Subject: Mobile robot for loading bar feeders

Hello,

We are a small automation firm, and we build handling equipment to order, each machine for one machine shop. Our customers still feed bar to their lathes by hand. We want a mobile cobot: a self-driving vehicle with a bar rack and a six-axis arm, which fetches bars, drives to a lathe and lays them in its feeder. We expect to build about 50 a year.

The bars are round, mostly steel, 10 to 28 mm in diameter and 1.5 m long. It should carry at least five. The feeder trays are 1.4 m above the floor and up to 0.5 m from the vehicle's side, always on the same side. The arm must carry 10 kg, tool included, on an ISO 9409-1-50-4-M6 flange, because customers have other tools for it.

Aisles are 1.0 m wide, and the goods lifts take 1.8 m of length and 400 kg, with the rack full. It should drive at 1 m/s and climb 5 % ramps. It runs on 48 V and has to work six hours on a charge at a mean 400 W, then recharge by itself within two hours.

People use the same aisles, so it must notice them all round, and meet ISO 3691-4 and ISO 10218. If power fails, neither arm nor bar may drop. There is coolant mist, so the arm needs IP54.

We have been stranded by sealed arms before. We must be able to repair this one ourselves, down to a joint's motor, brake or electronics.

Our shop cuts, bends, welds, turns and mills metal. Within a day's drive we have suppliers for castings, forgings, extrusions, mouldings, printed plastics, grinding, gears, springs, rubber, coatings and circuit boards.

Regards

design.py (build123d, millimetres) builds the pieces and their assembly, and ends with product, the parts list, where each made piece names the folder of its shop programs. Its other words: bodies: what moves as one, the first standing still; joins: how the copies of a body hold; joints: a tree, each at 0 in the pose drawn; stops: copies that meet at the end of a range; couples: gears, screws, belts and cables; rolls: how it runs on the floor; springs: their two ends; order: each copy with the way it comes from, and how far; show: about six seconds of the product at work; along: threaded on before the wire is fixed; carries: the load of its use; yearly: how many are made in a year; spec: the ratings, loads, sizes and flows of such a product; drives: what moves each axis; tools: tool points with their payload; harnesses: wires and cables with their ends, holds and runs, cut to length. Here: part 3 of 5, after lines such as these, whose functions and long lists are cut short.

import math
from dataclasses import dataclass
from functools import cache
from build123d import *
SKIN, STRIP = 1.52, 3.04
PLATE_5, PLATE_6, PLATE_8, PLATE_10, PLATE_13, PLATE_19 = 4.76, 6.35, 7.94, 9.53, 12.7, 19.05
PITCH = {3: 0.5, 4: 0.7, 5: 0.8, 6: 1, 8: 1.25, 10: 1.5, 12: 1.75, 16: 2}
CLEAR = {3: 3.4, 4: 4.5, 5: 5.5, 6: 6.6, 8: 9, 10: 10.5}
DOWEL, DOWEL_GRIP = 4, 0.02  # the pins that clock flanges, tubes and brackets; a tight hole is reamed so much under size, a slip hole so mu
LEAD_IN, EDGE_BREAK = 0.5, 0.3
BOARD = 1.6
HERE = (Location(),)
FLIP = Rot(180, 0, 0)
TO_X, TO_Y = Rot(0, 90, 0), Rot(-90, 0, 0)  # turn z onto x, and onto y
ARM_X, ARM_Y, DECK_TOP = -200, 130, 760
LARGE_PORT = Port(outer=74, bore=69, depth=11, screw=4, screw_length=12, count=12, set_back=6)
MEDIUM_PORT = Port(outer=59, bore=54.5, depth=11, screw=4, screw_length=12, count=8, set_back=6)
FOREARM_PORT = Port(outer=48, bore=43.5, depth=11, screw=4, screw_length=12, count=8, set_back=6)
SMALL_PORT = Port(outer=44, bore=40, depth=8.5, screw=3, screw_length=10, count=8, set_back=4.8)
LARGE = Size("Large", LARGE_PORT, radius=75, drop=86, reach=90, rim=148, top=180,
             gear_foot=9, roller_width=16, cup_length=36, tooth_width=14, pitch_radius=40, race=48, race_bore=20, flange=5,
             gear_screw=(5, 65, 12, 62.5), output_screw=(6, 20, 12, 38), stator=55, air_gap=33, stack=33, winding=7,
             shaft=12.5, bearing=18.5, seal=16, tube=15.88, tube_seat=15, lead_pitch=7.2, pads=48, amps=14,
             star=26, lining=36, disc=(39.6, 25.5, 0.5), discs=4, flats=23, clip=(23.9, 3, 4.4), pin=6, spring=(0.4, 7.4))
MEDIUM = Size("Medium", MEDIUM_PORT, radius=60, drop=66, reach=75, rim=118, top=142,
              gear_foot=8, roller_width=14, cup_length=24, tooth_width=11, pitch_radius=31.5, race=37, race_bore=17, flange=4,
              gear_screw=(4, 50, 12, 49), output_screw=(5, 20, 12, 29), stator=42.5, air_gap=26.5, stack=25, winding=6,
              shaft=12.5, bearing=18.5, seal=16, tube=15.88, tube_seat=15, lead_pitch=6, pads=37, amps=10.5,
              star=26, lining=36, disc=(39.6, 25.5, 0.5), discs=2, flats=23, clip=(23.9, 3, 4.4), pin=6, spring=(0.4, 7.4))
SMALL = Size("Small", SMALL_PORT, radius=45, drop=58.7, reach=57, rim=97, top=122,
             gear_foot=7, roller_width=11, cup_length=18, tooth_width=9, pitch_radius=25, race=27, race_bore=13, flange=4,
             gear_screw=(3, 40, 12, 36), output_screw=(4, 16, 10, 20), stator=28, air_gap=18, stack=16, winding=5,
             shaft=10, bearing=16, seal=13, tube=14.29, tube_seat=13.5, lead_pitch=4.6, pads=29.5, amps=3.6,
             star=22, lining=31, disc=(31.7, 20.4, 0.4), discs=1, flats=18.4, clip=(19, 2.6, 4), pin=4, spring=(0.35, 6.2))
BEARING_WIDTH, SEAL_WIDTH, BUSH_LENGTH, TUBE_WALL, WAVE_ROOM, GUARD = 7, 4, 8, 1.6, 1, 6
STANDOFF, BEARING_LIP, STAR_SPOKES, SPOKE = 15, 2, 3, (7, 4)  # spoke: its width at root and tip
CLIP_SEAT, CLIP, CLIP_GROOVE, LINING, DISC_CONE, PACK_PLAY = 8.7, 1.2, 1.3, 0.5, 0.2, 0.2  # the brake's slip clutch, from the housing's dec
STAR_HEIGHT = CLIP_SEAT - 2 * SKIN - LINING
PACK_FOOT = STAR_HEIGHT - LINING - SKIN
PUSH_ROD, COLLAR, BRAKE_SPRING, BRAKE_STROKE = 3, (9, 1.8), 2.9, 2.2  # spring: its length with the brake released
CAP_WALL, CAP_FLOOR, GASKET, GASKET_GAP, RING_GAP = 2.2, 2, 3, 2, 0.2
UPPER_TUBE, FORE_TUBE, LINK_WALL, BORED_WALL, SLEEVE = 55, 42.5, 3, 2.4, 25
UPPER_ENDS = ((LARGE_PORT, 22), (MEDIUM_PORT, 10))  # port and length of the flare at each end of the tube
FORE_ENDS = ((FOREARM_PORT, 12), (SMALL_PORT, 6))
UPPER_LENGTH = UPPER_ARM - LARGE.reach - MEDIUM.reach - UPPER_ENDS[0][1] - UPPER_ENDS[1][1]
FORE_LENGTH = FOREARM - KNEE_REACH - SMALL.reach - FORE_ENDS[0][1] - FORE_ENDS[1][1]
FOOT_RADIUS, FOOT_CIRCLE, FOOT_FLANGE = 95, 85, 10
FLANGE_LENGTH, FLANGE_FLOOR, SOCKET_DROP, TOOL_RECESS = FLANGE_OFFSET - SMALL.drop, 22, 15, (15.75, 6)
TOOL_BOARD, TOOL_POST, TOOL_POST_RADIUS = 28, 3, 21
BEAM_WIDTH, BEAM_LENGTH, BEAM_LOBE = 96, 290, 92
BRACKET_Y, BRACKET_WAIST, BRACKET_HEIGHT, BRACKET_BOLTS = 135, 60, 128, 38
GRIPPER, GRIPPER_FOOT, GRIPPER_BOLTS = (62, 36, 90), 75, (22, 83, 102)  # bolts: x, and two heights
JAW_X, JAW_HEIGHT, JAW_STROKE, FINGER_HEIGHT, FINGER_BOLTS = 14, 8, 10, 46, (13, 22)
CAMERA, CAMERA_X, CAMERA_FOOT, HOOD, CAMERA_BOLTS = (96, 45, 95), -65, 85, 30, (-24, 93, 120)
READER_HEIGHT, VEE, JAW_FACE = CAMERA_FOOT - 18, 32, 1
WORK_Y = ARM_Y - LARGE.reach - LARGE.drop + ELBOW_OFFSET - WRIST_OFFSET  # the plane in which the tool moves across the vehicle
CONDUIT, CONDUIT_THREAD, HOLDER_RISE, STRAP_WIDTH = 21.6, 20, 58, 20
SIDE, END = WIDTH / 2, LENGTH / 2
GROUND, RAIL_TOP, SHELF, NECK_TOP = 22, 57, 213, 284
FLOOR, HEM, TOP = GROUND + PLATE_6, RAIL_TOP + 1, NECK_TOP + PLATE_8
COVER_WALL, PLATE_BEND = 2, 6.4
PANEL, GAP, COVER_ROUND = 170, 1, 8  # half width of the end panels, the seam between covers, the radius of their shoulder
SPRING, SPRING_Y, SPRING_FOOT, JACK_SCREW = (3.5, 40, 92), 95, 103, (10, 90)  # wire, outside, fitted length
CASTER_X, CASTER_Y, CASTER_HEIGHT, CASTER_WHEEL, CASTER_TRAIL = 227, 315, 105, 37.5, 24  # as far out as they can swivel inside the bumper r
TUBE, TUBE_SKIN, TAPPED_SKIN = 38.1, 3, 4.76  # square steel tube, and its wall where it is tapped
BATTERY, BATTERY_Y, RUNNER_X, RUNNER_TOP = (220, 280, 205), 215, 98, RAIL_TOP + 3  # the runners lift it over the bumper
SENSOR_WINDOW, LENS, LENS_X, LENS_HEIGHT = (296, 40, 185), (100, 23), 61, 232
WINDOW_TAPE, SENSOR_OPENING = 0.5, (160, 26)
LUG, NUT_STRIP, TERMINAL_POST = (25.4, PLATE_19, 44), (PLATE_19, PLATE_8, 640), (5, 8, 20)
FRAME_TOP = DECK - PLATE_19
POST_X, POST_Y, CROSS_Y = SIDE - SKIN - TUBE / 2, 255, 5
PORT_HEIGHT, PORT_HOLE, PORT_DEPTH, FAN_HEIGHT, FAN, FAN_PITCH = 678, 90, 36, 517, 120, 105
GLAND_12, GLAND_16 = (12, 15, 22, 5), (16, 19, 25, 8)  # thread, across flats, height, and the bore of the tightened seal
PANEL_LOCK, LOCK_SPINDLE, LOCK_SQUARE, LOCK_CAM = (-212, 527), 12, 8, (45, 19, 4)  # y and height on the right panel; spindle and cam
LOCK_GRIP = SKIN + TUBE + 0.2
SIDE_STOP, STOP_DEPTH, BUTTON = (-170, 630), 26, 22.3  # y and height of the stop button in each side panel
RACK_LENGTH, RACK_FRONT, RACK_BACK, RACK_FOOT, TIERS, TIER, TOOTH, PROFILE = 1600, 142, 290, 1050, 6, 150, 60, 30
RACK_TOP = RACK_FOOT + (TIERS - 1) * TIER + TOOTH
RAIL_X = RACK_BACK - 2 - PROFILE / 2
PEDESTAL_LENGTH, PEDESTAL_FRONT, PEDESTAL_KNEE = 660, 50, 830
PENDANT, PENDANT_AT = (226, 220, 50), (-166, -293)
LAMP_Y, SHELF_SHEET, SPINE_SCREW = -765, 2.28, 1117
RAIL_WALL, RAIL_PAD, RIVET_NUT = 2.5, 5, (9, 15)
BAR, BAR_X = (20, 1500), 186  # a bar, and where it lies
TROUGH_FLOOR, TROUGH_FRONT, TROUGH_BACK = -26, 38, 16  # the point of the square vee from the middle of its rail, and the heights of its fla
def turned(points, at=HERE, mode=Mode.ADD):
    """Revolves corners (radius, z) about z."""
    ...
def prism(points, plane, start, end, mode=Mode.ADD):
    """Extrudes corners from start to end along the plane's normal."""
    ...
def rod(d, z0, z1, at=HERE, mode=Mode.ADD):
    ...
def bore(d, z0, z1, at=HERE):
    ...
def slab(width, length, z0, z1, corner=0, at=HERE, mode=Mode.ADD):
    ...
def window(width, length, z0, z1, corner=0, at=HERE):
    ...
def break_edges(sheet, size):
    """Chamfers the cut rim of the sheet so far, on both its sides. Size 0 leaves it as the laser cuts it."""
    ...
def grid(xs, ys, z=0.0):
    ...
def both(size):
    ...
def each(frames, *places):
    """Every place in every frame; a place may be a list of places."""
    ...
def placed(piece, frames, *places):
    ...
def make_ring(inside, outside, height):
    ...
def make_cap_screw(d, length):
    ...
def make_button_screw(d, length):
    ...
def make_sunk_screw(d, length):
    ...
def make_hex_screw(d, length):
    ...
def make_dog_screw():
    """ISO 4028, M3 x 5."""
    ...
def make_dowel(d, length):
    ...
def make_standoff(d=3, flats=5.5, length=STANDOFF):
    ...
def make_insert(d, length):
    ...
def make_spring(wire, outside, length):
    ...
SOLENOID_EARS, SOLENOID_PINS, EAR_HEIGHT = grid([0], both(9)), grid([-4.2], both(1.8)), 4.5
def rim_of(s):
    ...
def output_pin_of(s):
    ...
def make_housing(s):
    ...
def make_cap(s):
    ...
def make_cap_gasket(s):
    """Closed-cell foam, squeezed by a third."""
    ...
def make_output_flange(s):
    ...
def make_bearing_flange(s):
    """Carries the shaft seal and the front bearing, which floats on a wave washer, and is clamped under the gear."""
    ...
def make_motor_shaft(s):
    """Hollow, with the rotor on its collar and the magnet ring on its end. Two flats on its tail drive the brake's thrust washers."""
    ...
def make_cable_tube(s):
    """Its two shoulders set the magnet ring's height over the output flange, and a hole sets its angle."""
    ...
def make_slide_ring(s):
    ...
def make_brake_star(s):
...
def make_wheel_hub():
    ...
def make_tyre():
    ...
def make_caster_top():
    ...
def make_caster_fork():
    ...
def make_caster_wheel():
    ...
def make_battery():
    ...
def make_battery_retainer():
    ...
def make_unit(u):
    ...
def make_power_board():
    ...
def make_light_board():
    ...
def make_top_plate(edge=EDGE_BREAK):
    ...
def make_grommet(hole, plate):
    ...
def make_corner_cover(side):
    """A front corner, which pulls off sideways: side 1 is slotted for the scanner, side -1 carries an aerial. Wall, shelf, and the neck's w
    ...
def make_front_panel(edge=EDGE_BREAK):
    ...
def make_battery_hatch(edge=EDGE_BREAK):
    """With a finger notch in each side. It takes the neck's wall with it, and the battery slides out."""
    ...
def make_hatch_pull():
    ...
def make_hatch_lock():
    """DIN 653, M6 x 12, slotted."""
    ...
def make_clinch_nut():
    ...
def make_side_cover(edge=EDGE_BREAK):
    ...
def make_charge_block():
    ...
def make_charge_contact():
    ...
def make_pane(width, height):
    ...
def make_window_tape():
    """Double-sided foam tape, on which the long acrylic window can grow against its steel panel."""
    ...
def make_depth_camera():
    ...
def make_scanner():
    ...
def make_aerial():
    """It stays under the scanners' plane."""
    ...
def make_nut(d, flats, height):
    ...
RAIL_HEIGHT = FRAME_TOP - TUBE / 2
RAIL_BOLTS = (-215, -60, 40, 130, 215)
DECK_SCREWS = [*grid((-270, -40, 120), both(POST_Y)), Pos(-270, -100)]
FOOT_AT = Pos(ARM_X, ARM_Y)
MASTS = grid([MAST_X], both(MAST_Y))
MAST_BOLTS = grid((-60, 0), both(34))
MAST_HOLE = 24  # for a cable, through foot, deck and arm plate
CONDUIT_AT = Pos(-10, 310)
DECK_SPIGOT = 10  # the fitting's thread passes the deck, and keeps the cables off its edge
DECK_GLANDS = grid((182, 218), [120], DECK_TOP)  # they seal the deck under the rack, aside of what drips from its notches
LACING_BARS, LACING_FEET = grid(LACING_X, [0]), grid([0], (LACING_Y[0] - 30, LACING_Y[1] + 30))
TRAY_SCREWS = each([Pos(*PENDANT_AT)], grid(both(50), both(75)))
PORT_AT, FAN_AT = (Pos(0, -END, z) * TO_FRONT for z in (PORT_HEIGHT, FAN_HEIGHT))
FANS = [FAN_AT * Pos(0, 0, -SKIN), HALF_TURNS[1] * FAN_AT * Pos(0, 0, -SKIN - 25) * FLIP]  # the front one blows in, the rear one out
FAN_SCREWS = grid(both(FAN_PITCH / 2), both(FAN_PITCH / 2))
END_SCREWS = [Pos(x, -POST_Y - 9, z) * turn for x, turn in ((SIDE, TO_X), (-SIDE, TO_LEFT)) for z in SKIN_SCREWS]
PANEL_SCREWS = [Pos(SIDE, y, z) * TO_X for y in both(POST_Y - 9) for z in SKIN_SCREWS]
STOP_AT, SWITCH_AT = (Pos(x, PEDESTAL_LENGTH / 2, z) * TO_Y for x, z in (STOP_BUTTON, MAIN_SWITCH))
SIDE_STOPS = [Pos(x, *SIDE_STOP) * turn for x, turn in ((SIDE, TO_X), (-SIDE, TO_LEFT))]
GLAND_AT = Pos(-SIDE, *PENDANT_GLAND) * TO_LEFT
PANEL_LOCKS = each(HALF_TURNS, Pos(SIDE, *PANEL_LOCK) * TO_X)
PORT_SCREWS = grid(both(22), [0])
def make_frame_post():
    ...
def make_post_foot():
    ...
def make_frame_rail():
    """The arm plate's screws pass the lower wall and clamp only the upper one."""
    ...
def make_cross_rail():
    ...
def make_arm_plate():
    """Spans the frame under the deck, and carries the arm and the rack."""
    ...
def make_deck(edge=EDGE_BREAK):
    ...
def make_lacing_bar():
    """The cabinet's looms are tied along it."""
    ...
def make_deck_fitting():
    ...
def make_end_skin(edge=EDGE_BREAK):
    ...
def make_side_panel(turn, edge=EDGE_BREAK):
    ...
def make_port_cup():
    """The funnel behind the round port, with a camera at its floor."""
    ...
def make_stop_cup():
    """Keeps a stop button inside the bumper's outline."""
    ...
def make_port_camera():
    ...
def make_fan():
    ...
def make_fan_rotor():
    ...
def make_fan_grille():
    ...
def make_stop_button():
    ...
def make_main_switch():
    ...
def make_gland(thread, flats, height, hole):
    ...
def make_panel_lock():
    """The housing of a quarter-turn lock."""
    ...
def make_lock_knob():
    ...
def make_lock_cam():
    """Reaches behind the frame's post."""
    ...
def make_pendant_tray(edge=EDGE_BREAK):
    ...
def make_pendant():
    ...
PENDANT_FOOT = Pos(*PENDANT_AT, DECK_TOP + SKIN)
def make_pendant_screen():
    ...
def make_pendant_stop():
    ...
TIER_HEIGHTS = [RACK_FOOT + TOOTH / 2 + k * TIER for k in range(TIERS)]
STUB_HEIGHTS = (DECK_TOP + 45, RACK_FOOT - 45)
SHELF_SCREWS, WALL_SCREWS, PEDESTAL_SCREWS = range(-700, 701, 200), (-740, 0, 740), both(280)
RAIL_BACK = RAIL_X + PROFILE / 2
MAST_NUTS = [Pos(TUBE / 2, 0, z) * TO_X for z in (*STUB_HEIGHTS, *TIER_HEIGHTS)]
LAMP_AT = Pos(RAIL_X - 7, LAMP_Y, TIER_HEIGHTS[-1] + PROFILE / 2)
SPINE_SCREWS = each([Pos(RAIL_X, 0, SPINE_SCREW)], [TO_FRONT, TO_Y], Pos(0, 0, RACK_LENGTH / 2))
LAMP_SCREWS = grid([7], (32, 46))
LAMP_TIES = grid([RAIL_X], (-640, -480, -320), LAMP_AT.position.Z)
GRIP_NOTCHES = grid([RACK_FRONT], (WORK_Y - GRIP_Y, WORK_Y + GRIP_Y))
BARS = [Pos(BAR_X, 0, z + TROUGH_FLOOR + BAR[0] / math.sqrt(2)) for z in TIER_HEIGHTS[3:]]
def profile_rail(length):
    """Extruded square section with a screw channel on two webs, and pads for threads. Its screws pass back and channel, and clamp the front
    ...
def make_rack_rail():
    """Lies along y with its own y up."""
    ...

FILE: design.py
@cache
def make_pedestal_rail():
    with BuildPart() as rail:
        profile_rail(PEDESTAL_LENGTH - 60)
        bore(4, PROFILE / 2 - RAIL_PAD, PROFILE / 2, [Pos(0, 0, z) * TO_X for z in PEDESTAL_SCREWS])
    return rail.part


@cache
def make_mast():
    with BuildPart() as mast:
        square_tube(DECK_TOP + PLATE_8, RACK_TOP - 10)
        bore(RIVET_NUT[0], -TUBE_SKIN, 0, MAST_NUTS)
    return mast.part


@cache
def make_rivet_nut():
    hole, length = RIVET_NUT
    with BuildPart() as nut:
        turned([(3.3, 0), (hole / 2 + 0.02, 0), (hole / 2 + 0.02, -length, LEAD_IN), (3, -length), (3, -6), (3.3, -6)])
    return nut.part


@cache
def make_mast_cap():
    """Closes the tube, and guards the cable that enters it."""
    plug = TUBE - 2 * TUBE_SKIN + 0.08
    with BuildPart() as cap:
        slab(TUBE, TUBE, 0, 3, TUBE_SKIN + 1)
        slab(plug, plug, -12, 0, 1.5)
        window(plug - 4, plug - 4, -12, 0, 1)
        bore(16, 0, 3)
    return cap.part


@cache
def make_mast_foot():
    with BuildPart() as foot:
        slab(104, 96, 0, PLATE_8, 5, [Pos(-24, 0)])
        bore(CLEAR[8], 0, PLATE_8, MAST_BOLTS)
        bore(MAST_HOLE, 0, PLATE_8)
    return foot.part


@cache
def make_shelf(edge=EDGE_BREAK):
    """A vee that keeps one bar of any size on one line, notched for masts, grippers and camera; z = 0 is the middle of its rail."""
    back, point = RAIL_X - PROFILE / 2, TROUGH_FLOOR - SHELF_SHEET * math.sqrt(2)
    flank, slant = Pos(BAR_X, 0, TROUGH_FLOOR) * Rot(0, 45, 0), math.sqrt(2)
    with BuildPart() as shelf:
        bent([(BAR_X - TROUGH_FRONT, point + TROUGH_FRONT), (BAR_X, point), (BAR_X + TROUGH_BACK, point + TROUGH_BACK), (back, point + TROUGH_BACK), (back, 12)],
             SHELF_SHEET, 3, Plane.XZ, 1 - RACK_LENGTH / 2, RACK_LENGTH / 2 - 1)
        window(TUBE + 14, TUBE + 3, point, 12, 3, each(MASTS, Pos(5, 0)))
        window(2 * (BAR_X + TROUGH_BACK + 10 - RACK_FRONT), GRIPPER[1] + 10, -TOOTH, TOOTH, 5, GRIP_NOTCHES)
        window(64, 2 * (CAMERA[1] + 5), -3, 1, 5, [flank * Pos(-slant * TROUGH_FRONT, WORK_Y - BRACKET_Y - PLATE_13 / 2)])
        window(18, 12, -3, 1, 5.5, each([flank], grid([slant * TROUGH_FLOOR - 1], SHELF_SCREWS)))  # for the driver
        break_edges(SHELF_SHEET, edge)
        bore(CLEAR[4], -SHELF_SHEET, 0, [Pos(back, y) * TO_X for y in SHELF_SCREWS])
    return shelf.part


@cache
def make_rack_wall(edge=EDGE_BREAK):
    y = RACK_LENGTH / 2
    with BuildPart() as wall:
        prism([(-y, RACK_FOOT), (y, RACK_FOOT), (y, RACK_TOP - 16), (-y, RACK_TOP - 16)], Plane.YZ, RAIL_BACK, RAIL_BACK + SKIN)
        break_edges(SKIN, edge)
        bore(CLEAR[4], 0, SKIN, [Pos(RAIL_BACK, y, z) * TO_X for y in WALL_SCREWS for z in TIER_HEIGHTS])
    return wall.part


@cache
def make_comb():
    """Closes the ends of the troughs."""
    spine = RACK_BACK - PROFILE - 1
    teeth = [(x, z + up * TOOTH / 2, -8 if x == spine else -4) for z in TIER_HEIGHTS for x, up in ((spine, -1), (RACK_FRONT, -1), (RACK_FRONT, 1), (spine, 1))]
    with BuildPart() as comb:
        prism([(RACK_BACK, RACK_FOOT, -4), *teeth[1:-1], (RACK_BACK, RACK_TOP, -4)], Plane.XY, 0, PLATE_5)
        bore(CLEAR[6], 0, PLATE_5, grid([RAIL_X], [*TIER_HEIGHTS, SPINE_SCREW]))
    return comb.part


@cache
def make_pedestal(edge=EDGE_BREAK):
    x, y = RAIL_BACK + SKIN, PEDESTAL_LENGTH / 2
    with BuildPart() as pedestal:
        bent([(PEDESTAL_FRONT, -y), (x, -y), (x, y), (PEDESTAL_FRONT, y)], SKIN, 2, Plane.XY, DECK_TOP + GAP, RACK_FOOT - GAP)
        prism([(PEDESTAL_FRONT, PEDESTAL_KNEE), (RACK_FRONT + 8, RACK_FOOT - GAP), (PEDESTAL_FRONT, RACK_FOOT - GAP)], Plane.XZ, -y, y, Mode.SUBTRACT)
        break_edges(SKIN, edge)
        bore(CLEAR[4], 0, SKIN, [Pos(RAIL_BACK, y, z) * TO_X for y in PEDESTAL_SCREWS for z in STUB_HEIGHTS])
        bore(BUTTON, -SKIN, 0, [STOP_AT, SWITCH_AT])
    return pedestal.part


@cache
def make_pedestal_slope(edge=EDGE_BREAK):
    """Notched for the grippers at the lowest trough."""
    x, y, top = RACK_FRONT + 8, PEDESTAL_LENGTH / 2 - SKIN, RACK_FOOT - GAP
    lean = Rot(0, math.degrees(math.atan2(x - PEDESTAL_FRONT, top - PEDESTAL_KNEE)), 0)
    with BuildPart() as slope:
        bent([(x, top), (PEDESTAL_FRONT, PEDESTAL_KNEE), (PEDESTAL_FRONT, DECK_TOP + GAP)], SKIN, 2, Plane.XZ, -y, y)
        window(100, GRIPPER[1] + 10, -5, 5, 5, each(GRIP_NOTCHES, Pos(x - RACK_FRONT, 0, top) * lean * TO_X))
        break_edges(SKIN, edge)
    return slope.part


@cache
def make_lamp_base():
    with BuildPart() as base:
        rod(46, 0, 22)
        slab(16, 54, 0, 3, 3, [Pos(7, 27)])
        bore(CLEAR[4], 0, 3, LAMP_SCREWS)
    return base.part


@cache
def make_lamp_dome():
    with BuildPart() as dome:
        turned([(0, 22), (26, 22), (26, 68, -25), (0, 68)])
    return dome.part


@cache
def make_tie_mount():
    with BuildPart() as mount:
        slab(19, 19, 0, 1.5, 2)
        slab(5, 9, 1.5, 5)
        window(5, 5, 1.5, 3.7)
    return mount.part


@cache
def make_bar_stock():
    with BuildPart() as bar:
        rod(BAR[0], -BAR[1] / 2, BAR[1] / 2)
    return bar.part


if __name__ == "__main__":
    assembly = Compound(children=[
        Pos() * make_floor_plate(),  # Floor plate-1
        *placed(make_bumper_rail(), HALF_TURNS),  # Bumper rail
        *placed(make_bumper(), HALF_TURNS),  # Bumper
        *placed(make_chassis_web(), HALF_TURNS),  # Chassis web
        *placed(make_nut_strip(), HALF_TURNS, Pos(STRIP_X, 0, NECK_TOP - PLATE_5 - PLATE_8 / 2) * TO_Y),  # Nut strip
        *placed(make_battery_runner(), grid(both(RUNNER_X), [0])),  # Battery runner
        *placed(make_outrigger(), HALF_TURNS, Pos(0, 0, (FLOOR + NECK_TOP) / 2), [Location(), FLIP]),  # Outrigger
        *placed(make_caster_plate(), CASTER_PLATES),  # Caster plate
        *placed(make_scanner_stand(), SCANNERS, Pos(0, 0, -TUBE / 2) * TO_X),  # Scanner stand
        Pos() * make_nose_plate(),  # Nose plate-1
        *placed(make_hatch_lug(), LUGS),  # Hatch lug
        *placed(make_cap_screw(6, 16), NOSE_LUGS, Pos(0, 0, PLATE_5)),  # Nose screw
        *placed(make_pivot_post(), SWING_POSTS),  # Pivot post
        *placed(make_shoulder_screw(), SWING_POSTS),  # Shoulder screw
        *placed(make_pivot_boss(), PIVOTS),  # Pivot boss
        *placed(make_swing_arm(), SWINGS),  # Swing arm
        *placed(make_pivot_bush(), PIVOTS, BUSHES),  # Pivot bush
        *placed(make_spring(*SPRING), SPRINGS, Pos(0, 0, SPRING_FOOT)),  # Wheel spring
        *placed(make_spring_seat(), SPRINGS),  # Spring seat
        *placed(make_hex_screw(*JACK_SCREW), SPRINGS, Pos(0, 0, TOP)),  # Seat screw
        *placed(make_wheel_drive(), AXLES),  # Wheel drive
        *placed(make_wheel_shaft(), AXLES),  # Wheel shaft

        *placed(make_cap_screw(6, 25), AXLES, DRIVE_BOLTS, Pos(0, 0, PLATE_13)),  # Drive screw
        *placed(make_wheel_hub(), AXLES, Pos(0, 0, HUB)),  # Wheel hub
        *placed(make_tyre(), AXLES, Pos(0, 0, HUB)),  # Tyre
        *placed(make_ring(6.4, 30, 3), AXLES, Pos(0, 0, HUB + 30)),  # Hub washer
        *placed(make_cap_screw(6, 16), AXLES, Pos(0, 0, HUB + 33)),  # Hub screw
        *placed(make_caster_top(), CASTERS),  # Caster top
        *placed(make_caster_fork(), CASTERS),  # Caster fork
        *placed(make_caster_wheel(), CASTERS, Pos(0, CASTER_TRAIL, CASTER_WHEEL) * TO_X),  # Caster wheel
        *placed(make_cap_screw(8, 14), CASTERS, CASTER_BOLTS, Pos(0, 0, CASTER_HEIGHT - 5) * FLIP),  # Caster screw
        Pos() * make_battery(),  # Battery-1
        *placed(make_battery_retainer(), RETAINERS),  # Battery retainer
        *placed(make_cap_screw(6, 10), each(RETAINERS, RETAINER_FEET) + each(RETAINERS[:1], RETAINER_EARS), Pos(0, 0, STRIP)),  # Retainer screw
        WHEEL_DRIVER.at * make_unit(WHEEL_DRIVER),  # Wheel driver-1
        CONTACTOR.at * make_unit(CONTACTOR),  # Contactor-1
        ARM_CONTROLLER.at * make_unit(ARM_CONTROLLER),  # Arm controller-1
        COMPUTER.at * make_unit(COMPUTER),  # Computer-1
        SAFETY_CONTROLLER.at * make_unit(SAFETY_CONTROLLER),  # Safety controller-1
        CONVERTER.at * make_unit(CONVERTER),  # Converter-1
        *placed(make_cap_screw(4, 10), unit_screws(LOW_UNITS), Pos(0, 0, FLOOR + 3)),  # Low unit screw
        *placed(make_cap_screw(4, 10), unit_screws(HIGH_UNITS), Pos(0, 0, TOP + 3)),  # High unit screw
        POWER_BOARD_AT * make_power_board(),  # Power board-1
        *placed(make_standoff(), [POWER_BOARD_AT], POWER_POSTS, Pos(0, 0, -STANDOFF)),  # Power standoff
        *placed(make_button_screw(3, 8), [POWER_BOARD_AT], POWER_POSTS, Pos(0, 0, BOARD)),  # Power board screw
        *placed(make_scanner(), SCANNERS),  # Laser scanner
        *placed(make_cap_screw(4, 10), SCANNERS, SCANNER_EARS, Pos(0, 0, 5)),  # Scanner screw
        SENSOR_AT * make_depth_camera(),  # Depth camera-1
        *placed(make_cap_screw(4, 10), [SENSOR_AT], SENSOR_SCREWS, Pos(0, 0, -PLATE_5) * FLIP),  # Sensor screw
        Pos() * make_charge_block(),  # Charge block-1
        *placed(make_charge_contact(), CONTACTS),  # Charge contact
        *placed(make_cap_screw(5, 20), CONTACTS, CONTACT_SCREWS, Pos(0, 0, 4 - PLATE_19) * FLIP),  # Contact screw
        *placed(make_standoff(*TERMINAL_POST), CONTACTS, TERMINAL * FLIP),  # Terminal post
        *placed(make_cap_screw(5, 8), TERMINAL_ENDS, FLIP),  # Terminal screw
        *placed(make_cap_screw(5, 16), BLOCK_SCREWS),  # Block screw
        *placed(make_corner_cover(1), HALF_TURNS),  # Scanner corner
        *placed(make_corner_cover(-1), HALF_TURNS),  # Aerial corner
        *placed(make_insert(4, 8), CORNER_SCREWS, Pos(0, 0, -PLATE_5)),  # Corner insert
        *placed(make_button_screw(4, 12), CORNER_SCREWS),  # Corner screw
        *placed(make_aerial(), AERIALS),  # Aerial
        *placed(make_nut(6, 10, 5.2), AERIALS, Pos(0, 0, -COVER_WALL) * FLIP),  # Aerial nut
        Pos() * make_front_panel(),  # Front panel-1
        Pos(0, -END, SENSOR_WINDOW[2]) * TO_FRONT * make_window_tape(),  # Window tape-1
        Pos(0, -END - WINDOW_TAPE, SENSOR_WINDOW[2]) * TO_FRONT * make_pane(*SENSOR_WINDOW[:2]),  # Sensor window-1
        *placed(make_pane(*LENS), [LIGHTS_AT], grid(both(LENS_X), [0])),  # Light lens
        LIGHTS_AT * Pos(0, 0, -10 - BOARD) * make_light_board(),  # Light board-1
        *placed(make_ring(3, 4.2, 10), [LIGHTS_AT], LIGHT_POSTS, FLIP),  # Light standoff
        *placed(make_button_screw(3, 8), [LIGHTS_AT], LIGHT_POSTS, Pos(0, 0, -10 - BOARD) * FLIP),  # Light screw
        *placed(make_clinch_nut(), NECK_SCREWS, Pos(0, 0, NECK_TOP - SKIN) * FLIP),  # Neck nut
        *placed(make_button_screw(4, 14), NECK_SCREWS, Pos(0, 0, TOP)),  # Neck screw
        HALF_TURNS[1] * make_battery_hatch(),  # Battery hatch-1
        *placed(make_hatch_lock(), LOCKS),  # Hatch lock
        Pos() * make_hatch_pull(),  # Hatch pull-1
        *placed(make_clinch_nut(), PULL_SCREWS, Pos(0, 0, -SKIN) * FLIP),  # Pull nut
        *placed(make_button_screw(4, 8), PULL_SCREWS, Pos(0, 0, 4)),  # Pull screw
        *placed(make_side_cover(), HALF_TURNS),  # Side cover
        *placed(make_button_screw(4, 8), HALF_TURNS, SIDE_SCREWS),  # Cover screw
        Pos() * make_top_plate(),  # Top plate-1
        *placed(make_sunk_screw(6, 20), TOP_BOLTS, Pos(0, 0, TOP)),  # Top screw
        *placed(make_grommet(60, PLATE_6), RISERS, Pos(0, 0, TOP)),  # Grommet
        *placed(make_grommet(60, PLATE_6), [FOOT_AT], Pos(0, 0, DECK_TOP)),  # Grommet
        *placed(make_gland(*GLAND_12), DECK_GLANDS),  # Deck gland
        *placed(make_lacing_bar(), LACING_BARS),  # Lacing bar
        *placed(make_cap_screw(5, 12), LACING_BARS, LACING_FEET, Pos(0, 0, TOP + PLATE_6)),  # Lacing screw
        *placed(make_post_foot(), POST_FEET),  # Post foot
        *placed(make_frame_post(), POST_FEET, Pos(0, 0, -TOP)),  # Frame post
        *placed(make_frame_rail(), grid(both(POST_X), [0], RAIL_HEIGHT), TO_Y),  # Frame rail
        *placed(make_cross_rail(), grid([0], (-POST_Y, CROSS_Y, POST_Y), RAIL_HEIGHT), TO_X),  # Cross rail
        *placed(make_cap_screw(8, 16), POST_FEET, POST_BOLTS, Pos(0, 0, PLATE_8)),  # Post screw
        Pos() * make_arm_plate(),  # Arm plate-1
        *placed(make_cap_screw(8, 20), grid(both(POST_X), RAIL_BOLTS, FRAME_TOP - TUBE_SKIN), FLIP),  # Plate screw
        Pos() * make_deck(),  # Deck-1
        *placed(make_sunk_screw(5, 16), DECK_SCREWS, Pos(0, 0, DECK_TOP)),  # Deck screw
        CONDUIT_AT * Pos(0, 0, DECK_TOP) * make_deck_fitting(),  # Deck fitting-1
        *placed(make_end_skin(), HALF_TURNS),  # End skin
        Pos() * make_side_panel(HALF_TURNS[0]),  # Right panel-1
        Pos() * make_side_panel(HALF_TURNS[1]),  # Left panel-1
        *placed(make_button_screw(4, 8), HALF_TURNS, END_SCREWS),  # Skin screw
        *placed(make_button_screw(4, 8), HALF_TURNS, PANEL_SCREWS),  # Panel screw
        *placed(make_port_cup(), HALF_TURNS, PORT_AT),  # Port cup
        *placed(make_port_camera(), HALF_TURNS, PORT_AT, Pos(0, 0, -PORT_DEPTH - 3)),  # Port camera
        *placed(make_button_screw(3, 8), HALF_TURNS, PORT_AT, PORT_SCREWS, Pos(0, 0, -PORT_DEPTH)),  # Port screw
        *placed(make_fan(), FANS),  # Fan
        *placed(make_fan_rotor(), FANS),  # Fan rotor
        *placed(make_fan_grille(), HALF_TURNS, FAN_AT),  # Fan grille
        *placed(make_sunk_screw(4, 40), HALF_TURNS, FAN_AT, FAN_SCREWS, Pos(0, 0, 7)),  # Fan screw
        *placed(make_nut(4, 7, 5), HALF_TURNS, FAN_AT, FAN_SCREWS, Pos(0, 0, -SKIN - 25) * FLIP),  # Fan nut
        *placed(make_stop_cup(), SIDE_STOPS),  # Stop cup
        *placed(make_stop_button(), [STOP_AT, *each(SIDE_STOPS, Pos(0, 0, -STOP_DEPTH))]),  # Stop button
        SWITCH_AT * make_main_switch(),  # Main switch-1
        *placed(make_nut(22, 28, 6), each([STOP_AT, SWITCH_AT], Pos(0, 0, -SKIN)) + each(SIDE_STOPS, Pos(0, 0, -STOP_DEPTH - 3)), FLIP),  # Button nut
        *placed(make_panel_lock(), PANEL_LOCKS),  # Panel lock
        *placed(make_lock_knob(), PANEL_LOCKS),  # Lock knob
        *placed(make_nut(22, 27, 5), PANEL_LOCKS, Pos(0, 0, -SKIN) * FLIP),  # Lock nut
        *placed(make_lock_cam(), PANEL_LOCKS, Pos(0, 0, -LOCK_GRIP)),  # Lock cam
        *placed(make_button_screw(5, 10), PANEL_LOCKS, Pos(0, 0, -LOCK_GRIP - LOCK_CAM[2]) * FLIP),  # Cam screw
        GLAND_AT * make_gland(*GLAND_16),  # Pendant gland-1
        GLAND_AT * Pos(0, 0, -SKIN) * FLIP * make_nut(16, 20, 4),  # Gland nut-1
        Pos(*PENDANT_AT, DECK_TOP) * make_pendant_tray(),  # Pendant tray-1
        *placed(make_button_screw(4, 8), TRAY_SCREWS, Pos(0, 0, DECK_TOP + SKIN)),  # Tray screw
        PENDANT_FOOT * make_pendant(),  # Pendant-1
        PENDANT_FOOT * make_pendant_screen(),  # Pendant screen-1
        PENDANT_FOOT * Pos(0, 30 - PENDANT[1] / 2, PENDANT[2]) * make_pendant_stop(),  # Pendant stop-1
        *placed(make_mast_foot(), MASTS, Pos(0, 0, DECK_TOP)),  # Mast foot
        *placed(make_mast(), MASTS),  # Mast
        *placed(make_rivet_nut(), MASTS, MAST_NUTS),  # Rail nut
        *placed(make_mast_cap(), MASTS, Pos(0, 0, RACK_TOP - 10)),  # Mast cap
        *placed(make_cap_screw(8, 30), MASTS, MAST_BOLTS, Pos(0, 0, DECK_TOP + PLATE_8)),  # Mast screw
        *[Pos(RAIL_X, 0, z) * TO_FRONT * make_rack_rail() for z in TIER_HEIGHTS],  # Rack rail
        *[Pos(RAIL_X, 0, z) * TO_FRONT * make_pedestal_rail() for z in STUB_HEIGHTS],  # Pedestal rail
        *placed(make_cap_screw(6, 20), MASTS, MAST_NUTS, Pos(0, 0, RAIL_PAD)),  # Rail screw
        *[Pos(0, 0, z) * make_shelf() for z in TIER_HEIGHTS],  # Shelf
        *[Pos(RAIL_BACK - PROFILE - SHELF_SHEET, y, z) * TO_LEFT * make_button_screw(4, 8) for y in SHELF_SCREWS for z in TIER_HEIGHTS],  # Shelf screw
        Pos() * make_rack_wall(),  # Rack wall-1
        *[Pos(RAIL_BACK + SKIN, y, z) * TO_X * make_button_screw(4, 8) for y in WALL_SCREWS for z in TIER_HEIGHTS],  # Wall screw
        *[Pos(0, y) * TO_FRONT * make_comb() for y in (-RACK_LENGTH / 2, RACK_LENGTH / 2 + PLATE_5)],  # Comb
        *[Pos(RAIL_X, 0, z) * turn * Pos(0, 0, RACK_LENGTH / 2 + PLATE_5) * make_button_screw(6, 16) for turn in (TO_FRONT, TO_Y) for z in TIER_HEIGHTS],  # Comb screw
        *placed(make_button_screw(6, 16), SPINE_SCREWS, Pos(0, 0, PLATE_5)),  # Spine screw
        *placed(make_nut(6, 10, 5.2), SPINE_SCREWS, FLIP),  # Spine nut
        Pos() * make_pedestal(),  # Pedestal-1
        Pos() * make_pedestal_slope(),  # Pedestal slope-1
        *[Pos(RAIL_BACK + SKIN, y, z) * TO_X * make_button_screw(4, 8) for y in PEDESTAL_SCREWS for z in STUB_HEIGHTS],  # Pedestal screw
        LAMP_AT * make_lamp_base(),  # Lamp base-1
        LAMP_AT * make_lamp_dome(),  # Lamp dome-1
        *placed(make_button_screw(4, 8), [LAMP_AT], LAMP_SCREWS, Pos(0, 0, 3)),  # Lamp screw
        *placed(make_tie_mount(), LAMP_TIES),  # Tie mount
        *placed(make_bar_stock(), BARS, TO_Y),  # Bar stock
        *housed(make_housing, LARGE),  # Large housing
        *housed(make_stator, LARGE),  # Large stator
        *housed(make_motor_shaft, LARGE),  # Large motor shaft
        *housed(make_rotor, LARGE, LARGE.iron),  # Large rotor
        *housed(make_bearing_inner, LARGE, LARGE.front_bearing, LARGE.rear_bearing),  # Large bearing inner
        *housed(make_bearing_outer, LARGE, LARGE.front_bearing, LARGE.rear_bearing),  # Large bearing outer
        *housed(make_bearing_flange, LARGE),  # Large bearing flange
        *housed(make_shaft_seal, LARGE, LARGE.gear_top + 1),  # Large shaft seal
        *housed(make_wave_generator, LARGE),  # Large wave generator
        *housed(make_circular_spline, LARGE),  # Large circular spline
        *driven(make_flexspline, LARGE),  # Large flexspline
        *housed(make_roller_outer, LARGE),  # Large cross roller outer
        *driven(make_roller_inner, LARGE),  # Large cross roller inner
        *gear_screws(LARGE),  # Large gear screw
        *driven(make_output_flange, LARGE),  # Large output flange
        *output_screws(LARGE),  # Large output screw
        *driven(make_cable_tube, LARGE),  # Large cable tube
        *driven(make_slide_ring, LARGE),  # Large slide ring
        *housed(make_tail_bush, LARGE, LARGE.shaft_top - BUSH_LENGTH - LEAD_IN),  # Large tail bush
        *housed(make_brake_spacer, LARGE, LARGE.deck),  # Large brake spacer
        *housed(make_motor_encoder, LARGE, LARGE.shaft_top),  # Large motor encoder ring
        *driven(make_output_encoder, LARGE, LARGE.ring_seat),  # Large output encoder ring
        *housed(make_drive_board, LARGE, LARGE.board),  # Large drive board
        *placed(make_cap_gasket(LARGE), HOUSINGS[LARGE], rim_of(LARGE)),  # Large cap gasket
        *housed(make_cap, LARGE),  # Large cap
        *housed(make_housing, MEDIUM),  # Medium housing
        *housed(make_stator, MEDIUM),  # Medium stator
        *housed(make_motor_shaft, MEDIUM),  # Medium motor shaft
        *housed(make_rotor, MEDIUM, MEDIUM.iron),  # Medium rotor
        *housed(make_bearing_inner, MEDIUM, MEDIUM.front_bearing, MEDIUM.rear_bearing),  # Medium bearing inner
        *housed(make_bearing_outer, MEDIUM, MEDIUM.front_bearing, MEDIUM.rear_bearing),  # Medium bearing outer
        *housed(make_bearing_flange, MEDIUM),  # Medium bearing flange
        *housed(make_shaft_seal, MEDIUM, MEDIUM.gear_top + 1),  # Medium shaft seal
        *housed(make_wave_generator, MEDIUM),  # Medium wave generator
        *housed(make_circular_spline, MEDIUM),  # Medium circular spline
        *driven(make_flexspline, MEDIUM),  # Medium flexspline
        *housed(make_roller_outer, MEDIUM),  # Medium cross roller outer
        *driven(make_roller_inner, MEDIUM),  # Medium cross roller inner
        *gear_screws(MEDIUM),  # Medium gear screw
        *driven(make_output_flange, MEDIUM),  # Medium output flange
        *output_screws(MEDIUM),  # Medium output screw
        *driven(make_cable_tube, MEDIUM),  # Medium cable tube
        *driven(make_slide_ring, MEDIUM),  # Medium slide ring
        *housed(make_tail_bush, MEDIUM, MEDIUM.shaft_top - BUSH_LENGTH - LEAD_IN),  # Medium tail bush
        *housed(make_brake_spacer, MEDIUM, MEDIUM.deck),  # Medium brake spacer
        *housed(make_motor_encoder, MEDIUM, MEDIUM.shaft_top),  # Medium motor encoder ring
        *driven(make_output_encoder, MEDIUM, MEDIUM.ring_seat),  # Medium output encoder ring
        *housed(make_drive_board, MEDIUM, MEDIUM.board),  # Medium drive board
        *placed(make_cap_gasket(MEDIUM), HOUSINGS[MEDIUM], rim_of(MEDIUM)),  # Medium cap gasket
        *housed(make_cap, MEDIUM),  # Medium cap
        *housed(make_housing, SMALL),  # Small housing
        *housed(make_stator, SMALL),  # Small stator
        *housed(make_motor_shaft, SMALL),  # Small motor shaft
        *housed(make_rotor, SMALL, SMALL.iron),  # Small rotor
        *housed(make_bearing_inner, SMALL, SMALL.front_bearing, SMALL.rear_bearing),  # Small bearing inner
        *housed(make_bearing_outer, SMALL, SMALL.front_bearing, SMALL.rear_bearing),  # Small bearing outer
        *housed(make_bearing_flange, SMALL),  # Small bearing flange
        *housed(make_shaft_seal, SMALL, SMALL.gear_top + 1),  # Small shaft seal
        *housed(make_wave_generator, SMALL),  # Small wave generator
        *housed(make_circular_spline, SMALL),  # Small circular spline
        *driven(make_flexspline, SMALL),  # Small flexspline
        *housed(make_roller_outer, SMALL),  # Small cross roller outer
        *driven(make_roller_inner, SMALL),  # Small cross roller inner
        *gear_screws(SMALL),  # Small gear screw
        *driven(make_output_flange, SMALL),  # Small output flange
        *output_screws(SMALL),  # Small output screw
        *driven(make_cable_tube, SMALL),  # Small cable tube
        *driven(make_slide_ring, SMALL),  # Small slide ring
        *housed(make_tail_bush, SMALL, SMALL.shaft_top - BUSH_LENGTH - LEAD_IN),  # Small tail bush
        *housed(make_brake_spacer, SMALL, SMALL.deck),  # Small brake spacer
        *housed(make_motor_encoder, SMALL, SMALL.shaft_top),  # Small motor encoder ring
        *driven(make_output_encoder, SMALL, SMALL.ring_seat),  # Small output encoder ring
        *housed(make_drive_board, SMALL, SMALL.board),  # Small drive board
        *placed(make_cap_gasket(SMALL), HOUSINGS[SMALL], rim_of(SMALL)),  # Small cap gasket
        *housed(make_cap, SMALL),  # Small cap
        *disc_springs(LARGE),  # Large disc spring
        *on_brakes(make_thrust_washer, LARGE, PACK_FOOT, CLIP_SEAT - SKIN),  # Large thrust washer
        *on_brakes(make_friction_washer, LARGE, STAR_HEIGHT - LINING, STAR_HEIGHT + SKIN),  # Large friction washer
        *on_brakes(make_brake_star, LARGE, STAR_HEIGHT),  # Large brake star
        *on_brakes(make_circlip, LARGE, CLIP_SEAT),  # Large brake circlip
        *placed(make_spring(*LARGE.spring, BRAKE_SPRING), BRAKES[LARGE], Pos(-LARGE.pin_radius, 0)),  # Large brake spring
        *placed(make_brake_pin(LARGE), BRAKES[LARGE], Pos(-LARGE.pin_radius, 0, BRAKE_SPRING)),  # Large brake pin
        *disc_springs(SMALL),  # Small disc spring
        *on_brakes(make_thrust_washer, SMALL, PACK_FOOT, CLIP_SEAT - SKIN),  # Small thrust washer
        *on_brakes(make_friction_washer, SMALL, STAR_HEIGHT - LINING, STAR_HEIGHT + SKIN),  # Small friction washer
        *on_brakes(make_brake_star, SMALL, STAR_HEIGHT),  # Small brake star
        *on_brakes(make_circlip, SMALL, CLIP_SEAT),  # Small brake circlip
        *placed(make_spring(*SMALL.spring, BRAKE_SPRING), BRAKES[SMALL], Pos(-SMALL.pin_radius, 0)),  # Small brake spring
        *placed(make_brake_pin(SMALL), BRAKES[SMALL], Pos(-SMALL.pin_radius, 0, BRAKE_SPRING)),  # Small brake pin
        *placed(make_solenoid(), SOLENOIDS),  # Brake solenoid
        *placed(make_button_screw(3, 6), SOLENOIDS, SOLENOID_EARS, Pos(0, 0, -BOARD) * FLIP),  # Solenoid screw
        *wave_washers(LARGE),  # Large wave washer
        *wave_washers(SMALL),  # Small wave washer
        *edge_guards(LARGE),  # Large edge guard
        *edge_guards(SMALL),  # Small edge guard
        *[frame * output_pin_of(s) * Pos(0, 0, -5) * make_dowel(DOWEL, 10) for s in OUTPUTS for frame in OUTPUTS[s]],  # Output pin
        *[frame * Pos(0, 0, s.ring_seat) * ring_screw_of(s) * make_dog_screw() for s in OUTPUTS for frame in OUTPUTS[s]],  # Ring screw
        *on_posts(make_standoff(), lambda s: s.deck),  # Board standoff
        *on_posts(make_standoff(), lambda s: s.board + BOARD),  # Cap standoff
        *on_posts(make_button_screw(3, 8), lambda s: s.cap_seat + CAP_FLOOR),  # Cap screw
        *seam_screws(LARGE_PORT),  # Large seam screw
        *seam_screws(MEDIUM_PORT),  # Medium seam screw
        *seam_screws(FOREARM_PORT),  # Forearm seam screw
        *seam_screws(SMALL_PORT),  # Small seam screw
        *placed(make_band(LARGE_PORT), PORTS[LARGE_PORT], FLIP),  # Large band
        *placed(make_band(MEDIUM_PORT), PORTS[MEDIUM_PORT], FLIP),  # Medium band
        *placed(make_band(FOREARM_PORT), PORTS[FOREARM_PORT], FLIP),  # Forearm band
        *placed(make_band(SMALL_PORT), PORTS[SMALL_PORT], FLIP),  # Small band
        BASE_OUT * make_foot(),  # Foot-1
        UPPER_ROOT * make_tube_end(*UPPER_ENDS[0], UPPER_TUBE),  # Upper arm root-1
        UPPER_ROOT * Pos(0, 0, UPPER_ENDS[0][1]) * make_link_tube(UPPER_TUBE, UPPER_LENGTH),  # Upper arm tube-1
        UPPER_TIP * make_tube_end(*UPPER_ENDS[1], UPPER_TUBE),  # Upper arm tip-1
        ELBOW_OUT * make_elbow_piece(),  # Elbow piece-1
        FORE_ROOT * make_tube_end(*FORE_ENDS[0], FORE_TUBE),  # Forearm root-1
        FORE_ROOT * Pos(0, 0, FORE_ENDS[0][1]) * make_link_tube(FORE_TUBE, FORE_LENGTH),  # Forearm tube-1
        FORE_TIP * make_tube_end(*FORE_ENDS[1], FORE_TUBE),  # Forearm tip-1
        *placed(make_dowel(DOWEL, 6), LINK_PINS, FLIP),  # Link pin
        WRIST_3_OUT * make_tool_flange(),  # Tool flange-1
        WRIST_3_OUT * TOOL_SOCKET * make_tool_socket(),  # Tool socket-1
        WRIST_3_OUT * Pos(0, 0, TOOL_POST - FLANGE_FLOOR) * make_tool_board(),  # Tool board-1
        *placed(make_ring(3.2, 6, TOOL_POST), [WRIST_3_OUT], TOOL_POSTS, Pos(0, 0, -FLANGE_FLOOR)),  # Tool board spacer
        *placed(make_button_screw(3, 10), [WRIST_3_OUT], TOOL_POSTS, Pos(0, 0, TOOL_POST + BOARD - FLANGE_FLOOR)),  # Tool board screw
        TOOL * make_tool_beam(),  # Tool beam-1
        TOOL * make_tool_pilot(),  # Tool pilot-1
        TOOL * TOOL_PIN[0] * Pos(0, 0, -8) * make_dowel(6, 16),  # Tool pin-1

        *placed(make_cap_screw(6, 20), [TOOL], TOOL_BOLTS, Pos(0, 0, PLATE_10)),  # Tool screw
        *placed(make_gripper_bracket(), TOOL_BRACKETS),  # Gripper bracket
        *placed(make_cap_screw(5, 20), [TOOL], BEAM_HOLES, FLIP),  # Bracket screw
        *placed(make_dowel(DOWEL, 12), TOOL_BRACKETS, BRACKET_DOWELS, Pos(0, 0, -5)),  # Bracket pin
        *placed(make_gripper(), TOOL_BRACKETS),  # Gripper
        *placed(make_sunk_screw(4, 20), TOOL_BRACKETS, GRIPPER_HOLES, Pos(0, 0, PLATE_13)),  # Gripper screw
        *placed(make_jaw(), TOOL_JAWS),  # Gripper jaw
        *placed(make_finger(), TOOL_JAWS, Pos(0, PLATE_13 / 2, JAW_HEIGHT) * Rot(90, 0, 0)),  # Finger
        *placed(make_finger_pad(), TOOL_JAWS, PADS),  # Finger pad
        *placed(make_cap_screw(4, 12), TOOL_JAWS, grid(FINGER_BOLTS, [0], JAW_HEIGHT + 6)),  # Finger screw
        CAMERA_BACK * make_tool_camera(),  # Tool camera-1
        CAMERA_BACK * Pos(0, CAMERA_FOOT + CAMERA[2], CAMERA[1] / 2) * TO_Y * make_camera_hood(),  # Camera hood-1
        *placed(make_cap_screw(4, 50), [CAMERA_BACK], CAMERA_SCREWS),  # Camera screw
        CAMERA_FRONT * make_reader_plate(),  # Reader plate-1
        *placed(make_sunk_screw(4, 10), [CAMERA_FRONT], READER_HOLES, Pos(0, 0, PLATE_5)),  # Reader screw
        CAMERA_FRONT * Pos(0, READER_HEIGHT, PLATE_5) * make_tag_reader(),  # Tag reader-1
        TOOL * Pos(BEAM_LOBE, 0) * FLIP * make_conduit_fitting(),  # Conduit fitting-1
        *placed(make_strap(UPPER_TUBE), UPPER_STRAPS),  # Upper arm strap
        *placed(make_strap(FORE_TUBE), FORE_STRAPS),  # Forearm strap
        *placed(make_conduit_holder(), HOLDERS),  # Conduit holder
        *placed(make_insert(8, 12), HOLDERS, Pos(-36, 0) * TO_X * FLIP),  # Holder insert
        *placed(make_dowel(8, 28), [FOOT_AT], FOOT_PINS, Pos(0, 0, DECK_TOP - 20)),  # Foot pin
        *placed(make_cap_screw(8, 35), [FOOT_AT], FOOT_BOLTS, Pos(0, 0, DECK_TOP + FOOT_FLANGE)),  # Foot screw
    ])


# ---------------------------------------------------------------- Words for the product's lists
UP, DOWN, LEFT, RIGHT, FRONT, BACK = [0, 0, 1], [0, 0, -1], [-1, 0, 0], [1, 0, 0], [0, -1, 0], [0, 1, 0]
ALU, STEEL = "aluminium 6061-T6", "mild steel S235"
GREY, BLUE, WHITE, ORANGE, RED, BLACK = "#6f7375 paint", "#7fa6b4 plastic", "#dcdcd4 paint", "#e05a22 paint", "#8c1824 paint", "#242424 paint"


def spot(frame, x=0.0, y=0.0, z=0.0):
    return [round(v, 3) for v in (frame * Pos(x, y, z)).position]


def way(frame, x=0.0, y=0.0, z=1.0):
    return [round(v, 6) for v in (frame * Pos(x, y, z)).position - frame.position]


def names(piece, count, lot=0):
    """The names of one lot of count copies."""
    return [f"{piece}-{lot * count + k + 1}" for k in range(count)]


def made(material, finish, *pieces, **more):
    return {piece: {"folder": piece.lower().replace(" ", "_"), "material": material, "finish": finish, **more} for piece in pieces}


def bought(name, finish, grams, threads=(), material="steel", **more):
    return {"bought": name, "finish": finish, "material": material, "grams": grams, "threads": list(threads), **more}


def standard(parts):
    return {piece: {"bought": name} for piece, name in parts.items()}


def threads(d, z0, z1, at=HERE, male=False, pitch=None):
    return [{"male": male, "d": d, "pitch": pitch or PITCH[d], "from": spot(place, z=z0), "to": spot(place, z=z1)} for place in at]


def put(copies, side=None, travel=40):
    """A step of the order; several sides and travels are the moves of a path, from its place outward."""
    step = {"put": [copies] if isinstance(copies, str) else copies}
    if isinstance(travel, tuple):
        return {**step, "path": [[v * far for v in move] for move, far in zip(side, travel)]}
    return {**step, "from": side, "travel": travel} if side else step


def group(name, *steps):
    return {"group": name, "steps": list(steps)}


def hinge(name, on, moves, frame, **more):
    return {"name": name, "type": "hinge", "on": on, "moves": moves, "at": spot(frame), "axis": way(frame), **more}


def belongs(body, *copies):
    bodies.setdefault(body, []).extend(copies)


pieces, bodies = {}, {"frame": []}
joins, joints, couples, drives, order, harnesses = [], [], [], [], [], []

# ---------------------------------------------------------------- The pieces, joints and order of vehicle, cabinet and rack
SHEET_ALU, SHEET_STEEL = "aluminium 5052-H32", "steel DC01"
pieces |= made(STEEL, BLACK, "Floor plate", "Bumper rail", "Chassis web", "Nut strip", "Battery runner", "Outrigger", "Caster plate", "Scanner stand", "Nose plate",
               "Hatch lug", "Pivot post", "Top plate")
pieces |= made(STEEL, "zinc steel", "Swing arm", "Pivot boss", "Battery retainer", "Lacing bar") | made(STEEL, WHITE, "Post foot", "Frame post", "Frame rail", "Cross rail", "Mast", "Mast foot")
pieces |= made(SHEET_STEEL, ORANGE, "Front panel", "Battery hatch", "Side cover") | made("PA12", ORANGE, "Scanner corner", "Aerial corner")
pieces |= made(SHEET_STEEL, WHITE, "End skin", "Right panel", "Left panel", "Pedestal", "Pedestal slope") | made("PA12", "#5c5e58 plastic", "Port cup") | made("PA12", "#e0c020 plastic", "Stop cup")
pieces |= made(ALU, "aluminium", "Spring seat", "Wheel hub", "Arm plate") | made(ALU, WHITE, "Deck") | made("aluminium 6063-T6", "aluminium", "Rack rail", "Pedestal rail")
pieces |= made(SHEET_ALU, "#b4b4ac paint", "Shelf", "Rack wall") | made(SHEET_ALU, RED, "Comb") | made(SHEET_ALU, BLACK, "Pendant tray")
pieces |= made("acetal (POM)", "black plastic", "Charge block", "Hatch pull") | made("copper", "nickel", "Charge contact") | made("spring steel", BLACK, "Wheel spring")
pieces |= made("acrylic", "#2c2a2c plastic", "Sensor window") | made("acrylic", "#7a5cf0 plastic", "Light lens") | made("FR4", "green plastic", "Power board", "Light board")
pieces |= made("foam", "black rubber", "Window tape")

WHEEL_UNIT = "servo gear motor 48 V 400 W with encoder, power-off brake and 20:1 planetary gearbox"
CASTER_UNIT, FAN_UNIT = f"swivel castor 75 x 31, {CASTER_TRAIL} mm trail, crowned urethane tread, 200 kg", "fan 120 x 25, 24 V 3 W"
LOCK_UNIT = "quarter-turn cam lock M22 with wing knob, stops and detent, 40 mm grip"
PENDANT_UNIT, LAMP_UNIT = "teach pendant, 10 inch, with stop button, 12 V 10 W", "LED beacon 52 mm, 24 V 2 W"
pieces |= {
    "Bumper": bought("safety edge 12 x 34, EPDM, made to length, with lead", "#2e2e30 rubber", 420, material="rubber EPDM"),
    "Shoulder screw": bought("shoulder screw ISO 7379, 20 x 60, M16", "blackened steel", 250, threads(16, 0, -22, male=True)),
    "Pivot bush": bought("flanged steel-backed PTFE plain bush 20 x 23 x 16.5", "zinc steel", 15),
    "Wheel drive": bought(WHEEL_UNIT, "#303234 paint", 4300, threads(6, 0, -14, DRIVE_BOLTS)),
    "Wheel shaft": bought(WHEEL_UNIT, "steel", 200, threads(6, HUB + 29, HUB + 11)),
    "Tyre": bought("urethane tyre 150 x 40, 92 Shore A", "#4a4a48 rubber", 200, material="TPU"),
    "Hub washer": bought("shaft end washer 6.4 x 30 x 3", "zinc steel", 16),
    "Caster top": bought(CASTER_UNIT, "zinc steel", 380),
    "Caster fork": bought(CASTER_UNIT, "zinc steel", 320),
    "Caster wheel": bought(CASTER_UNIT, "#4a4a48 rubber", 190, material="TPU"),
    "Battery": bought("LiFePO4 battery pack 48 V 50 Ah with BMS protection, thermistor, 35 A fuse, wake input, and switched 30 A charge port with 40 A fuse", "#35506e paint", 24000,
                      threads(6, 0, -10, each(RETAINERS[:1], RETAINER_EARS))),
    "Wheel driver": bought("two-axis servo driver 48 V, 2 x 12 A, 2 x 30 A peak, with safe torque off", "#303234 paint", 800, material="aluminium"),
    "Contactor": bought("two-pole DC contactor 48 V 80 A, coil 24 V 4 W", "black plastic", 260, material="PA6"),
    "Arm controller": bought("robot controller, 48 V DC input, 480 W, 1200 W for 2 s, with a 10 A breaker on its bus and safety I/O", "aluminium", 7500, material="aluminium"),
    "Computer": bought("fanless industrial computer with PoE switch and WLAN, 24 V 45 W", "#303234 paint", 2800, material="aluminium"),
    "Safety controller": bought("safety controller, two channels, 24 V 8 W", "#e0c020 plastic", 900, material="PC"),
    "Converter": bought("DC converter 48 V to 24 V, 240 W", "aluminium", 700, material="aluminium"),
    "Power standoff": bought(f"hexagon standoff M3 x {STANDOFF}, male and female", "nickel", 3, threads(3, 0, -6, male=True) + threads(3, STANDOFF, STANDOFF - 7), "brass"),
    "Laser scanner": bought("safety laser scanner, 270 degrees, 24 V 4 W", "#2a1c1e plastic", 800, material="PC"),
    "Depth camera": bought("stereo depth camera, USB 5 V 3 W", "black plastic", 160, threads(4, 0, 7, SENSOR_SCREWS), "aluminium"),
    "Aerial": bought("WLAN stub aerial with lead, M6 stud", "white plastic", 14, threads(6, 0, -11, male=True), "ABS"),
    "Hatch lock": bought("knurled screw DIN 653 M6 x 12, slotted", "chrome", 20, threads(6, 0, -12, male=True)),
    "Terminal post": bought("hexagon standoff M5 x 20, male and female", "nickel", 9, threads(5, 0, -6, male=True) + threads(5, 20, 11), "brass"),
    "Rail nut": bought("blind rivet nut M6, knurled, flush head", "zinc steel", 4, threads(6, -6, -RIVET_NUT[1])),
    "Mast cap": bought("ribbed insert for square tube 38.1, with a hole of 16", "black plastic", 6, material="LDPE"),
    "Grommet": bought("cable grommet 60", "black rubber", 5, material="rubber EPDM"),
    "Deck fitting": bought("conduit elbow fitting M20", "black plastic", 36, threads(CONDUIT_THREAD, 0, -DECK_SPIGOT, male=True, pitch=1.5), "PA6"),
    "Port camera": bought("navigation camera, USB 5 V 2 W", "black plastic", 90, threads(3, 0, -7, PORT_SCREWS), "aluminium"),
    "Fan": bought(FAN_UNIT, "black plastic", 120, material="PBT"),
    "Fan rotor": bought(FAN_UNIT, "black plastic", 45, material="PBT"),
    "Fan grille": bought("fan grille 120", "#2c2e2e plastic", 40, material="ABS"),
    "Stop button": bought("emergency stop button 22 mm, two NC contacts, 24 V 3 A", "#c8202c plastic", 55, threads(22, 0, -12, male=True, pitch=1), "PA6"),
    "Main switch": bought("selector switch 22 mm, 24 V 3 A", "black plastic", 35, threads(22, 0, -12, male=True, pitch=1), "PA6"),
    "Button nut": bought("panel nut M22 x 1", "black plastic", 2, threads(22, 0, 6, pitch=1), "PA6"),
    "Panel lock": bought(LOCK_UNIT, BLACK, 70, threads(22, 0, 0.2 - LOCK_GRIP, male=True, pitch=1.5), "zinc"),
    "Lock knob": bought(LOCK_UNIT, BLACK, 45, threads(5, 0.3 - LOCK_GRIP - LOCK_CAM[2], 9 - LOCK_GRIP), "zinc"),
    "Lock nut": bought("lock nut M22 x 1.5", "zinc steel", 10, threads(22, 0, 5, pitch=1.5)),
    "Lock cam": bought("flat cam 45 for a quarter-turn lock, square 8", "zinc steel", 29),
    "Gland nut": bought("lock nut M16 x 1.5", "black plastic", 0.7, threads(16, 0, 4, pitch=1.5), "PA6"),
    "Pendant": bought(PENDANT_UNIT, "#a4b0b0 plastic", 1500, material="PC-ABS"),
    "Pendant screen": bought(PENDANT_UNIT, "#202428 plastic", 200, material="glass"),
    "Pendant stop": bought(PENDANT_UNIT, "#c8202c plastic", 12, material="PA6"),
    "Lamp base": bought(LAMP_UNIT, "black plastic", 45, material="PC"),
    "Lamp dome": bought(LAMP_UNIT, "#ff5a30 plastic", 40, material="PC"),
    "Tie mount": bought("adhesive cable tie mount 19 x 19", "white plastic", 0.8, material="PA6"),
    "Bar stock": bought("aluminium round bar 20 x 1500", "aluminium", 1270, material="aluminium", prop=True),
}
# All screws of running gear, frame, rack, joints and tool are set with thread locker, which the joins don't list
pieces |= standard({
    "Seat screw": "ISO4017 M10x90", "Drive screw": "ISO4762 M6x25", "Hub screw": "ISO4762 M6x16", "Caster screw": "ISO4762 M8x14", "Retainer screw": "ISO4762 M6x10",
    "Low unit screw": "ISO4762 M4x10", "High unit screw": "ISO4762 M4x10", "Power board screw": "ISO7380 M3x8", "Scanner screw": "ISO4762 M4x10", "Sensor screw": "ISO4762 M4x10",
    "Contact screw": "ISO4762 M5x20", "Block screw": "ISO4762 M5x16", "Corner insert": "INSERT M4x8", "Corner screw": "ISO7380 M4x12", "Aerial nut": "ISO4032 M6",
    "Light standoff": "STANDOFF M3x10", "Light screw": "ISO7380 M3x8", "Neck nut": "CLINCH M4", "Neck screw": "ISO7380 M4x14", "Pull nut": "CLINCH M4",
    "Nose screw": "ISO4762 M6x16", "Spine screw": "ISO7380 M6x16", "Spine nut": "ISO4032 M6", "Terminal screw": "ISO4762 M5x8", "Fan nut": "ISO10511 M4",
    "Deck gland": "GLAND M12", "Cam screw": "ISO7380 M5x10",
    "Top screw": "ISO10642 M6x20", "Post screw": "ISO4762 M8x16", "Plate screw": "ISO4762 M8x20", "Deck screw": "ISO10642 M5x16", "Port screw": "ISO7380 M3x8",
    "Lacing screw": "ISO4762 M5x12", "Fan screw": "ISO10642 M4x40", "Pendant gland": "GLAND M16", "Mast screw": "ISO4762 M8x30", "Rail screw": "ISO4762 M6x20", "Comb screw": "ISO7380 M6x16"})
pieces |= standard({f"{name} screw": "ISO7380 M4x8" for name in ("Pull", "Cover", "Skin", "Panel", "Tray", "Shelf", "Wall", "Pedestal", "Lamp")})
for name in ("Pull", "Skin", "Panel", "Shelf", "Wall", "Pedestal", "Comb", "Spine", "Deck", "Cover"):
    pieces[f"{name} screw"]["finish"] = "stainless steel"

# Arc welds of chassis, swing arms, frame, masts and pedestal
CASTER_WEBS, CASTER_OUTRIGGERS = (2, 2, 1, 1), (4, 3, 1, 2)
CORNERS = ("Aerial corner-1", "Scanner corner-2", "Scanner corner-1", "Aerial corner-2")
joins += [[a, b, "weld"] for a, b in (
    *[("Floor plate-1", copy) for copy in (*names("Bumper rail", 2), *names("Chassis web", 2), *names("Outrigger", 4), *names("Battery runner", 2))],
    *[(f"{piece}-{k + 1}", f"Chassis web-{k // 2 + 1}") for piece in ("Outrigger", "Pivot post") for k in range(4)],
    *[(f"Caster plate-{k}", f"Chassis web-{web}") for k, web in enumerate(CASTER_WEBS, 1)],
    *[(f"Caster plate-{k}", f"Outrigger-{other}") for k, other in enumerate(CASTER_OUTRIGGERS, 1)],
    ("Scanner stand-1", "Caster plate-3"), ("Scanner stand-2", "Caster plate-2"), *zip(names("Nut strip", 2), names("Chassis web", 2)),
    *[(f"Hatch lug-{k}", f"Chassis web-{1 if place.position.X > 0 else 2}") for k, place in enumerate(LUGS, 1)],
    *zip(names("Pivot boss", 2), names("Swing arm", 2)), *zip(names("Post foot", 4), names("Frame post", 4)),
    *[(f"Frame post-{k + 1}", f"Frame rail-{2 - k // 2}") for k in range(4)], *[(cross, rail) for cross in names("Cross rail", 3) for rail in names("Frame rail", 2)],
    *zip(names("Mast", 2), names("Mast foot", 2)), ("Pedestal-1", "Pedestal slope-1"))]
joins += [[a, b, "glue"] for a, b in (*zip(names("Bumper", 2), names("Bumper rail", 2)), *zip(names("Tyre", 2), names("Wheel hub", 2)), *zip(names("Port cup", 2), names("End skin", 2)),
                                      ("Stop cup-1", "Right panel-1"), ("Stop cup-2", "Left panel-1"),
                                      *[(mount, f"Rack rail-{TIERS}") for mount in names("Tie mount", 3)], *[(copy, "Front panel-1") for copy in ("Window tape-1", *names("Light lens", 2))],
                                      ("Sensor window-1", "Window tape-1"))]
# Inserts are melted in, rivet nuts are set with a puller, and grommets are buttoned in
joins += [[a, b, "press"] for a, b in (
    *[(f"Pivot bush-{k + 1}", f"Pivot boss-{k // 2 + 1}") for k in range(4)], *[(f"Corner insert-{k + 1}", CORNERS[k // 2]) for k in range(8)],
    *[(copy, "Front panel-1") for copy in names("Light standoff", 3) + names("Neck nut", 2)], *zip(names("Mast cap", 2), names("Mast", 2)),
    *[(nut, f"Mast-{k + 1}") for k in range(2) for nut in names("Rail nut", len(MAST_NUTS), k)],
    *[(nut, "Battery hatch-1") for nut in names("Pull nut", 2)], *zip(names("Grommet", 4), 3 * ["Top plate-1"] + ["Deck-1"]))]
joins += [["Pendant-1", "Pendant tray-1", "rests"], ["Bar stock-2", "Shelf-5", "rests"], ["Bar stock-3", "Shelf-6", "rests"]]

BAR_WAY, BAR_LIFT, BAR_SWING, BAR_CENTRE = BARS[0] * Rot(0, -44, 0), 70, 50, Pos(ARM_X, 0, NECK_TOP)
belongs("bar", "Bar stock-1")
joints.append({"name": "bar", "type": "turn-slide", "on": "frame", "moves": "bar", "at": spot(BAR_CENTRE), "axis": way(BAR_WAY), "about": FRONT,
               "range": {"slide": (0, BAR_LIFT), "turn": (0, BAR_SWING)}, "loose": True, "after": {"shoulder": 65, "elbow": 30}})

# The vehicle stands on its casters, which keep three quarters of its weight to resist the arm's moment. A soft spring and the drive's weight
# press each tyre down with 350 N, which changes by 90 N as it follows the floor 10 mm up or down
stops, springs, wheels = [], [], []
